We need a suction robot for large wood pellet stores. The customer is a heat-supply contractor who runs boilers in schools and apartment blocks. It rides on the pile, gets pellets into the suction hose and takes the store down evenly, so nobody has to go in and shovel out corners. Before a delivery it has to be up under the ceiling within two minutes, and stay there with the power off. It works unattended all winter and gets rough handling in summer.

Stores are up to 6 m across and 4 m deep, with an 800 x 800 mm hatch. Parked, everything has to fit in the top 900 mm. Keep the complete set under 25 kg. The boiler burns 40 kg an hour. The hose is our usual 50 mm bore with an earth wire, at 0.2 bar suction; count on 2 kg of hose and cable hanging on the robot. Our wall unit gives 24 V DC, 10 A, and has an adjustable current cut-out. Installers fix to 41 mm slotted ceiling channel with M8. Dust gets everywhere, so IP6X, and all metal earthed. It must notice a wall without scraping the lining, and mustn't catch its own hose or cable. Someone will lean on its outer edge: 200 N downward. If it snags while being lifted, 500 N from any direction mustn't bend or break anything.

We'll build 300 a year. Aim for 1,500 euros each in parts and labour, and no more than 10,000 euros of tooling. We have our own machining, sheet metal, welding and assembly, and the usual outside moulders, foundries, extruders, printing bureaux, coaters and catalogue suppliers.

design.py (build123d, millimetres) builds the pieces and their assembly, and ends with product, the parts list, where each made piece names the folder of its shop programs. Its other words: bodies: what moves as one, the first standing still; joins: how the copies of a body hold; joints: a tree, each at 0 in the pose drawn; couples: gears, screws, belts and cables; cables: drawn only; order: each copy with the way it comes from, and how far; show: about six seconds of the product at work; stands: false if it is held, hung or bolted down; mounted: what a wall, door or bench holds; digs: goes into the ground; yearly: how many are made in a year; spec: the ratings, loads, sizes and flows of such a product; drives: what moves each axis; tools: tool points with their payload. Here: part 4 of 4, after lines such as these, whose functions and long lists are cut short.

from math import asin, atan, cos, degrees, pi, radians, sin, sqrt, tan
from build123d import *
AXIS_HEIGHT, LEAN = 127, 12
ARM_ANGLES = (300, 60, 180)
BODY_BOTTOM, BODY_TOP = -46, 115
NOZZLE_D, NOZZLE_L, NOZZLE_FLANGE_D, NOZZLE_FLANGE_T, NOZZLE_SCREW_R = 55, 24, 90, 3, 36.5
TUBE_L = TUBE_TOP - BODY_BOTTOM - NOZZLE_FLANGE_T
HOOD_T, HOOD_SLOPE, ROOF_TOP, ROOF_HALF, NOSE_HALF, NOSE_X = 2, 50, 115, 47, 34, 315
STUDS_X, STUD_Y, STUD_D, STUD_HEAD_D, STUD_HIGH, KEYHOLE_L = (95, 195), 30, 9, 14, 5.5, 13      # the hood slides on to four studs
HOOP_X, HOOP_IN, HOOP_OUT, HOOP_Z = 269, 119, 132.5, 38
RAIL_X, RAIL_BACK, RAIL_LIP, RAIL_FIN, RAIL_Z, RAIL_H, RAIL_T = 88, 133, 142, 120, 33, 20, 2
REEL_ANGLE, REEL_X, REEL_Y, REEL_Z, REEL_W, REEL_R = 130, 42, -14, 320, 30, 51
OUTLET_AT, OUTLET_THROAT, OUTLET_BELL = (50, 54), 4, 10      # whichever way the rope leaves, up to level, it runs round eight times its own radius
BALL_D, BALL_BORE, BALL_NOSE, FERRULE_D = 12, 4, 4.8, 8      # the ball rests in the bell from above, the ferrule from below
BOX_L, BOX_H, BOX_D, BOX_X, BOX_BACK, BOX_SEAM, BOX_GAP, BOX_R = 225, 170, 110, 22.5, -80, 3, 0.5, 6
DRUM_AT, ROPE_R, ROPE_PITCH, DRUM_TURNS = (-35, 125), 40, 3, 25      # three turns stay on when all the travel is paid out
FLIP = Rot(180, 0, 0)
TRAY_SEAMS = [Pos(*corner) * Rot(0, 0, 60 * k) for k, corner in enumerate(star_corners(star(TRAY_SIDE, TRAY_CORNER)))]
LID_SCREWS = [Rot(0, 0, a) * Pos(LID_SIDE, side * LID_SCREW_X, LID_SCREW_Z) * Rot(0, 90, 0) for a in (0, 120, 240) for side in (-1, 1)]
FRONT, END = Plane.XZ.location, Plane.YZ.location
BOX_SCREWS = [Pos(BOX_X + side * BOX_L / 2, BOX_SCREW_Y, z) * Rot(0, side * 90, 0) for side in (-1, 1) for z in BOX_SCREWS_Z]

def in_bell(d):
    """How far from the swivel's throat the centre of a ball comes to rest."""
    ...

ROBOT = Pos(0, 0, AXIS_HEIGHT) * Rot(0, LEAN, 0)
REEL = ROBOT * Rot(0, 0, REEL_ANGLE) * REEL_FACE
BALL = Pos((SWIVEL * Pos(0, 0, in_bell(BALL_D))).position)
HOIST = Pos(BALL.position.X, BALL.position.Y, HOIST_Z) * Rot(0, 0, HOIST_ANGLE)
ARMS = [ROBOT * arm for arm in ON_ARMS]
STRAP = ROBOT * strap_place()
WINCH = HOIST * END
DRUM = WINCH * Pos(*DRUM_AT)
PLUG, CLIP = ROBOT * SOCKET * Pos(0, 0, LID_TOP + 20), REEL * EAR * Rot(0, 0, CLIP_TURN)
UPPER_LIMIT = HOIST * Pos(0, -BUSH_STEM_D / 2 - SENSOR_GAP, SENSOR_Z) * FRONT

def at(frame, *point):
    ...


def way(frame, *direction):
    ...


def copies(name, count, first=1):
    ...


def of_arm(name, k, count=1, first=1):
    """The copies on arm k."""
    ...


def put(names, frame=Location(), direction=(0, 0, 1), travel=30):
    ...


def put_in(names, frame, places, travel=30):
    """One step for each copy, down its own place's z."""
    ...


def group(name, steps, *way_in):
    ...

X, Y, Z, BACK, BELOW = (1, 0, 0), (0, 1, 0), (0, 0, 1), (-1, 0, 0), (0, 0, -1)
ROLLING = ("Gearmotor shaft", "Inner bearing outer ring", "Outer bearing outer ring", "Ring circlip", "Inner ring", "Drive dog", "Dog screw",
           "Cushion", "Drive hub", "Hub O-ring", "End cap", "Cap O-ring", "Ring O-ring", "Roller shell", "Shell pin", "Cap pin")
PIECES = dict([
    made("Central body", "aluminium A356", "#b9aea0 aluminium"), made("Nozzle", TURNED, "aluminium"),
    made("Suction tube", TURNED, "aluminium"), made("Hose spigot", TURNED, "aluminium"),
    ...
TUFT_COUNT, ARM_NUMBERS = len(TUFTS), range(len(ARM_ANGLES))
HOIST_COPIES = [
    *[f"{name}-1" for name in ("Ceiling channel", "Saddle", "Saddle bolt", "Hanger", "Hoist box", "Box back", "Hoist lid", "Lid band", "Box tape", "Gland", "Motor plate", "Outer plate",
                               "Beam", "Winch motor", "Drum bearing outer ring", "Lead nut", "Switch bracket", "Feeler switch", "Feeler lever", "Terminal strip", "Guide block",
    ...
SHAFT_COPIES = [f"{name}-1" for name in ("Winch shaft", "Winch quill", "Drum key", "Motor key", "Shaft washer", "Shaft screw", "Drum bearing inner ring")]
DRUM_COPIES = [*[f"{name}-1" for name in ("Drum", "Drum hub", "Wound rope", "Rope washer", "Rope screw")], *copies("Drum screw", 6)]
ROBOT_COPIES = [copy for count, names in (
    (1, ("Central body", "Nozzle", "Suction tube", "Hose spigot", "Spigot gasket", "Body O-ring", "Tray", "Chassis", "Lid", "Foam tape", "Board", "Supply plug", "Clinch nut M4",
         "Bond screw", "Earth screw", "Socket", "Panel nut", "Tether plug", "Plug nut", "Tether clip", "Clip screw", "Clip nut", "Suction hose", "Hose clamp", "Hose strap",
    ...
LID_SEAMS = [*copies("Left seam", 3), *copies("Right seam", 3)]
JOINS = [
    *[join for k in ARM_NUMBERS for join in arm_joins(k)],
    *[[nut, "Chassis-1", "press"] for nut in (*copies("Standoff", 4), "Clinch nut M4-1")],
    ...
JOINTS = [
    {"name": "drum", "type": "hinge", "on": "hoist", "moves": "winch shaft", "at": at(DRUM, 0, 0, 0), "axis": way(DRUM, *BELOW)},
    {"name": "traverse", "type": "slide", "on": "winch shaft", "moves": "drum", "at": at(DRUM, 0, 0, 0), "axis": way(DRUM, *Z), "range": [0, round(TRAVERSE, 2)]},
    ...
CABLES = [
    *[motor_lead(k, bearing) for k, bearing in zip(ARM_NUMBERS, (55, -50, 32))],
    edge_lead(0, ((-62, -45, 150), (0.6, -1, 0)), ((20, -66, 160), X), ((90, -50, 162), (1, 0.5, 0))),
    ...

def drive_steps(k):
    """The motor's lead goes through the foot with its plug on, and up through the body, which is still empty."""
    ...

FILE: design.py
def guard_steps(k):
    """A guard slides in over its roller, is lifted on to the studs and pushed home; the links then lock all three."""
    one = lambda name: f"{name}-{k + 1}"
    moves = [[length * v for v in way(ARMS[k], *direction)] for length, direction in ((KEYHOLE_L, X), (STUD_HIGH + 1, BELOW), (NOSE_X, X))]
    return [
        {"group": f"guard {k + 1}", "steps": [
            put(one("Hood")), put(one("Hoop plate"), ROBOT, Z, 90), put(one("Hoop rail"), ROBOT, Z, 90),
            put(of_arm("Hoop screw", k, 4), ROBOT, BELOW), put(of_arm("Lock nut", k, 4), ROBOT),
            put(of_arm("Hoop screw", k, 2, 13), ROBOT), put(of_arm("Lock nut", k, 2, 13), ROBOT, BELOW), put(one("Contact edge"), ARMS[k], X, 330)]},
        {"put": [f"@guard {k + 1}"], "path": moves}, {"put": [one("Cable tie")], "in_place": "tied"}]


ORDER = [
    put("Central body-1"), put("Body O-ring-1", ROBOT),
    *[step for k in ARM_NUMBERS for step in drive_steps(k)],
    *group("housing", [
        put("Chassis-1"), put("Clinch nut M4-1", ROBOT), put(copies("Standoff", 4), ROBOT, BELOW),
        put(copies("Pillar", 3), ROBOT), put(copies("Pillar washer", 3), ROBOT, BELOW), put(copies("Pillar screw", 3), ROBOT, BELOW),
        *group("tray", [put("Tray-1"), *put_in(copies("Tray seam", 6), ROBOT, [corner * Rot(0, 0, 30) * Rot(0, 90, 0) for corner in TRAY_SEAMS], 10),
                        *put_in(copies("Rivet nut", 6), ROBOT, LID_SCREWS, 20), put(copies("Grommet", 3), ROBOT, BELOW)], ROBOT, BELOW, 100),
        put(copies("Hood stud", 12), ROBOT, BELOW)], ROBOT, Z, 220),
    put(copies("Chassis screw", 6), ROBOT),
    *[step for k in ARM_NUMBERS for step in guard_steps(k)],
    put(copies("Hoop link", 3), ROBOT, BELOW), put([*copies("Hoop screw", 6, 19), *copies("Link screw", 6)], ROBOT, BELOW), put(copies("Lock nut", 12, 19), ROBOT, Z, 15),
    *group("board", [put("Board-1"), put([*copies("Motor plug", 3), *copies("Edge plug", 3), "Supply plug-1"], ROBOT)], ROBOT, Z, 80),
    put(copies("Board screw", 4), ROBOT), put("Earth lug-1", ROBOT), put("Earth screw-1", ROBOT),
    # The tube goes in from below once the leads are plugged, and comes out that way to change one
    put("Tube O-ring-1", ROBOT, BELOW), put("Suction tube-1", ROBOT, BELOW, TUBE_L + 10), put("Nozzle-1", ROBOT, BELOW), put(copies("Nozzle screw", 3), ROBOT, BELOW),
    *group("lid", [put("Lid-1"), *put_in(LID_SEAMS, ROBOT, [Rot(0, 0, a + side * 21) * Rot(0, 24, 0) for side in (-1, 1) for a in (0, 120, 240)]),
                   put("Foam tape-1", ROBOT, BELOW), put("Socket-1", ROBOT, BELOW, 35), put("Panel nut-1", ROBOT, Z, 35)], ROBOT, Z, 110),
    *put_in(copies("Lid screw", 6), ROBOT, LID_SCREWS),
    *group("spigot", [put("Hose spigot-1"), put("Tube O-ring-2", ROBOT, BELOW), put("Spigot gasket-1", ROBOT, BELOW),
                      put("Earth lug-2", ROBOT), put("Bond screw-1", ROBOT)], ROBOT, Z, 45),
    *group("reel", [put("Reel bracket-1"), put(["Rope reel-1", "Reel spool-1", "Rope swivel-1", "Rope ferrule-1"], REEL),
                    put("Reel cheek-1", REEL), put(copies("Tie screw", 4), REEL, Z, 45)], ROBOT, Z, 100),
    put(copies("Top screw", 3), ROBOT), put(["Tether plug-1", "Plug nut-1"], ROBOT), put("Tether clip-1", CLIP), put("Clip screw-1", CLIP), put("Clip nut-1", CLIP, BELOW),
    *group("buffer", [put("Reel ball-1"), put("Buffer spring-1"), put("Stop bush-1")]),
    *group("hose", [put("Suction hose-1"), put("Hose clamp-1", ROBOT, BELOW)], ROBOT, Z, 55), {"put": ["Hose strap-1"], "in_place": "tied"},
    # The reel's rope is reeved through ball, spring, bush, guide, seal, the box's floor, block and wiper, and fixed in the drum before the lead nut goes on;
    *group("hoist", [
        put("Hoist box-1"), put("Box back-1", HOIST, (0, -1, 0), 110), *put_in(copies("Clinch nut M4", 4, 2), HOIST, [place * FLIP for place in BOX_SCREWS], 10),
        *put_in(copies("Box washer", 4), HOIST, BOX_SCREWS, 10), put(copies("Blanking plug", 6), HOIST * FRONT), put("Gland-1", HOIST, X),
        {"put": ["Panel nut-2"], "path": [[length * v for v in way(HOIST, *direction)] for length, direction in ((15, BACK), (BOX_D, Y))]},
        {"group": "winch", "steps": [
            put("Guide block-1"), put("Rope wiper-1", HOIST), put("Wiper cap-1", HOIST), put(copies("Wiper screw", 2), HOIST),
            put("Limit sensor-1", UPPER_LIMIT), put("Sensor nut-1", UPPER_LIMIT), put("Terminal strip-1", HOIST), put(copies("Strip screw", 2), HOIST),
            *group("switches", [put("Switch bracket-1"), put(["Feeler switch-1", "Feeler lever-1"], HOIST, BACK), put(copies("Feeler screw", 2), HOIST, BACK),
                                put(copies("Lock nut", 2, 31), HOIST, X, 10), put("Sensor nut-2", HOIST), put("Drum sensor-1", HOIST, BELOW), put("Sensor nut-3", HOIST, BELOW)], HOIST),
            put(copies("Bracket screw", 2), HOIST),
            put("Motor plate-1", WINCH), put("Beam-1", WINCH, BELOW), put(copies("Plate screw", 4, 5), WINCH), put(copies("Keeper", 3), WINCH, BELOW), put(copies("Keeper screw", 3, 4), WINCH),
            put(["Winch motor-1", "Winch quill-1"], WINCH), put(copies("Winch screw", 3), WINCH, BELOW),
            *group("shaft", [put("Winch shaft-1"), put(["Drum key-1", "Motor key-1"], DRUM, X)], WINCH, BELOW, 60), put("Shaft washer-1", WINCH), put("Shaft screw-1", WINCH),
            *group("drum", [put("Drum-1"), put("Drum hub-1", WINCH, Z, 90), put(copies("Drum screw", 6), WINCH), {"put": ["Wound rope-1"], "in_place": "wound"},
                            put("Rope washer-1", WINCH, BELOW, 80), put("Rope screw-1", WINCH, BELOW, 90), put("Lead nut-1", WINCH, BELOW, 80)], WINCH, BELOW, 100),
            put(["Drum bearing inner ring-1", "Drum bearing outer ring-1"], WINCH, BELOW),
            *group("outer plate", [put("Outer plate-1"), put("Earth lug-3", WINCH), put("Bond screw-2", WINCH)], WINCH, BELOW),
            put([*copies("Plate screw", 4), *copies("Keeper screw", 3), *copies("Nut screw", 3)], WINCH, BELOW)]},
        # The winch slides in low, clear of top and floor, and its two screws draw it up to the hanger
        {"put": ["@winch"], "path": [[length * v for v in way(HOIST, *direction)] for length, direction in ((1.2, BELOW), (BOX_D + 10, Y))]},
        put("Hanger-1", HOIST), put(copies("Hanger screw", 2), HOIST), put("Guide seal-1", HOIST, BELOW), put("Rope guide-1", HOIST, BELOW),
        *group("hoist lid", [put("Lid band-1"), put("Hoist lid-1", HOIST, Y), put("Box tape-1", HOIST, (0, -1, 0))], HOIST, Y, 40),
        *put_in(copies("Box screw", 4), HOIST, BOX_SCREWS)], HOIST, Z, 60),
    # In the store the channel goes up first, on four M8 anchors, and the closed hoist is bolted to it from below
    *group("channel", [put("Ceiling channel-1"), put("Channel nut-1", HOIST, BACK, 80), put("Channel nut-2", HOIST, X, 260), put("Channel nut-3", HOIST, X, 100),
                       put("Saddle-1", HOIST, BELOW), put("Saddle bolt-1", HOIST, BELOW)], HOIST),
    put(copies("Hanger bolt", 2), HOIST, BELOW),
]

PILE = round(BALL.position.Z - REEL_Z - OUTLET_AT[1] - in_bell(BALL_D) + BODY_BOTTOM - NOZZLE_L - 4)
DRUM_TURN = degrees(PILE / ROPE_R)

product = {
    "name": "Pellet store suction robot",
    "yearly": 300,
    "pieces": PIECES,
    "bodies": {
        "hoist": HOIST_COPIES, "winch shaft": SHAFT_COPIES, "drum": DRUM_COPIES, "rope end": ["Reel ball-1", "Buffer spring-1", "Stop bush-1"],
        "swivel": ["Rope swivel-1", "Rope ferrule-1"], "robot": ROBOT_COPIES, "spool": ["Reel spool-1"],
        **{f"roller {k + 1}": [*[f"{name}-{k + 1}" for name in ROLLING], *of_arm("Shell screw", k, 3), *of_arm("Cap screw", k, 3), *of_arm("Tuft", k, TUFT_COUNT)] for k in ARM_NUMBERS}},
    "joins": JOINS,
    "joints": JOINTS,
    "couples": [{"follows": "lower", "drive": "drum", "ratio": radians(ROPE_R), "drum": "Drum-1"},
                {"follows": "traverse", "drive": "drum", "ratio": ROPE_PITCH / 360, "between": ["Drum hub-1", "Lead nut-1"], "left": True}],
    "drives": [{"joint": "drum", "by": ["Winch motor-1", "Winch quill-1"], "rated": 16, "peak": 18, "speed": 90, "brake": True},      # the peak is the current relay's
               *[{"joint": f"roller {k + 1}", "by": [f"Gearmotor-{k + 1}", f"Gearmotor shaft-{k + 1}"], "rated": 4.2, "peak": 11, "speed": 144} for k in ARM_NUMBERS]],
    "tools": [{"on": "Nozzle-1", "at": at(ROBOT, 0, 0, BODY_BOTTOM - NOZZLE_L), "payload_kg": 2}],
    "cables": CABLES,
    "order": ORDER,
    "show": [
        {"move": {"drum": DRUM_TURN, "swing": -LEAN}, "seconds": 1.4},
        {"move": {"roller 1": 240, "roller 2": 240, "roller 3": 240, "yaw": 30}, "seconds": 1.7, "steady": True},
        {"move": {"roller 1": -180, "roller 2": -180, "roller 3": -180, "yaw": -30}, "seconds": 2.5, "steady": True},
        {"move": {"roller 1": 0, "roller 2": -360, "roller 3": -180, "yaw": 0}, "seconds": 1.2, "steady": True}],
    "digs": copies("Tuft", len(ARM_ANGLES) * TUFT_COUNT),
    "stands": False,
    "mounted": ["Ceiling channel-1"],
    "spec": {"grams": 23900,
             "volts": 24, "watts": 165, "ip": 60,
             # The passage is 0.2 bar under the room's pressure, not over it
             "flows": [{"of": "air", "bar": 0.2, "in": at(ROBOT, 0, 0, BODY_BOTTOM - NOZZLE_L + 3), "out": at(STRAP, 0, 0, 70), "bore": 46}],
             "loads": [{"on": "Central body-1", "newtons": 500}, {"on": "Rope guide-1", "newtons": 500, "way": way(HOIST, *Y)},
                       {"on": "Hoop rail-1", "newtons": 200, "way": BELOW, "at": at(ARMS[0], HOOP_X + RAIL_LIP, 0, RAIL_Z + RAIL_H)},
                       *[{"joint": f"roller {k + 1}", "newton_metres": 11} for k in ARM_NUMBERS]]},
}
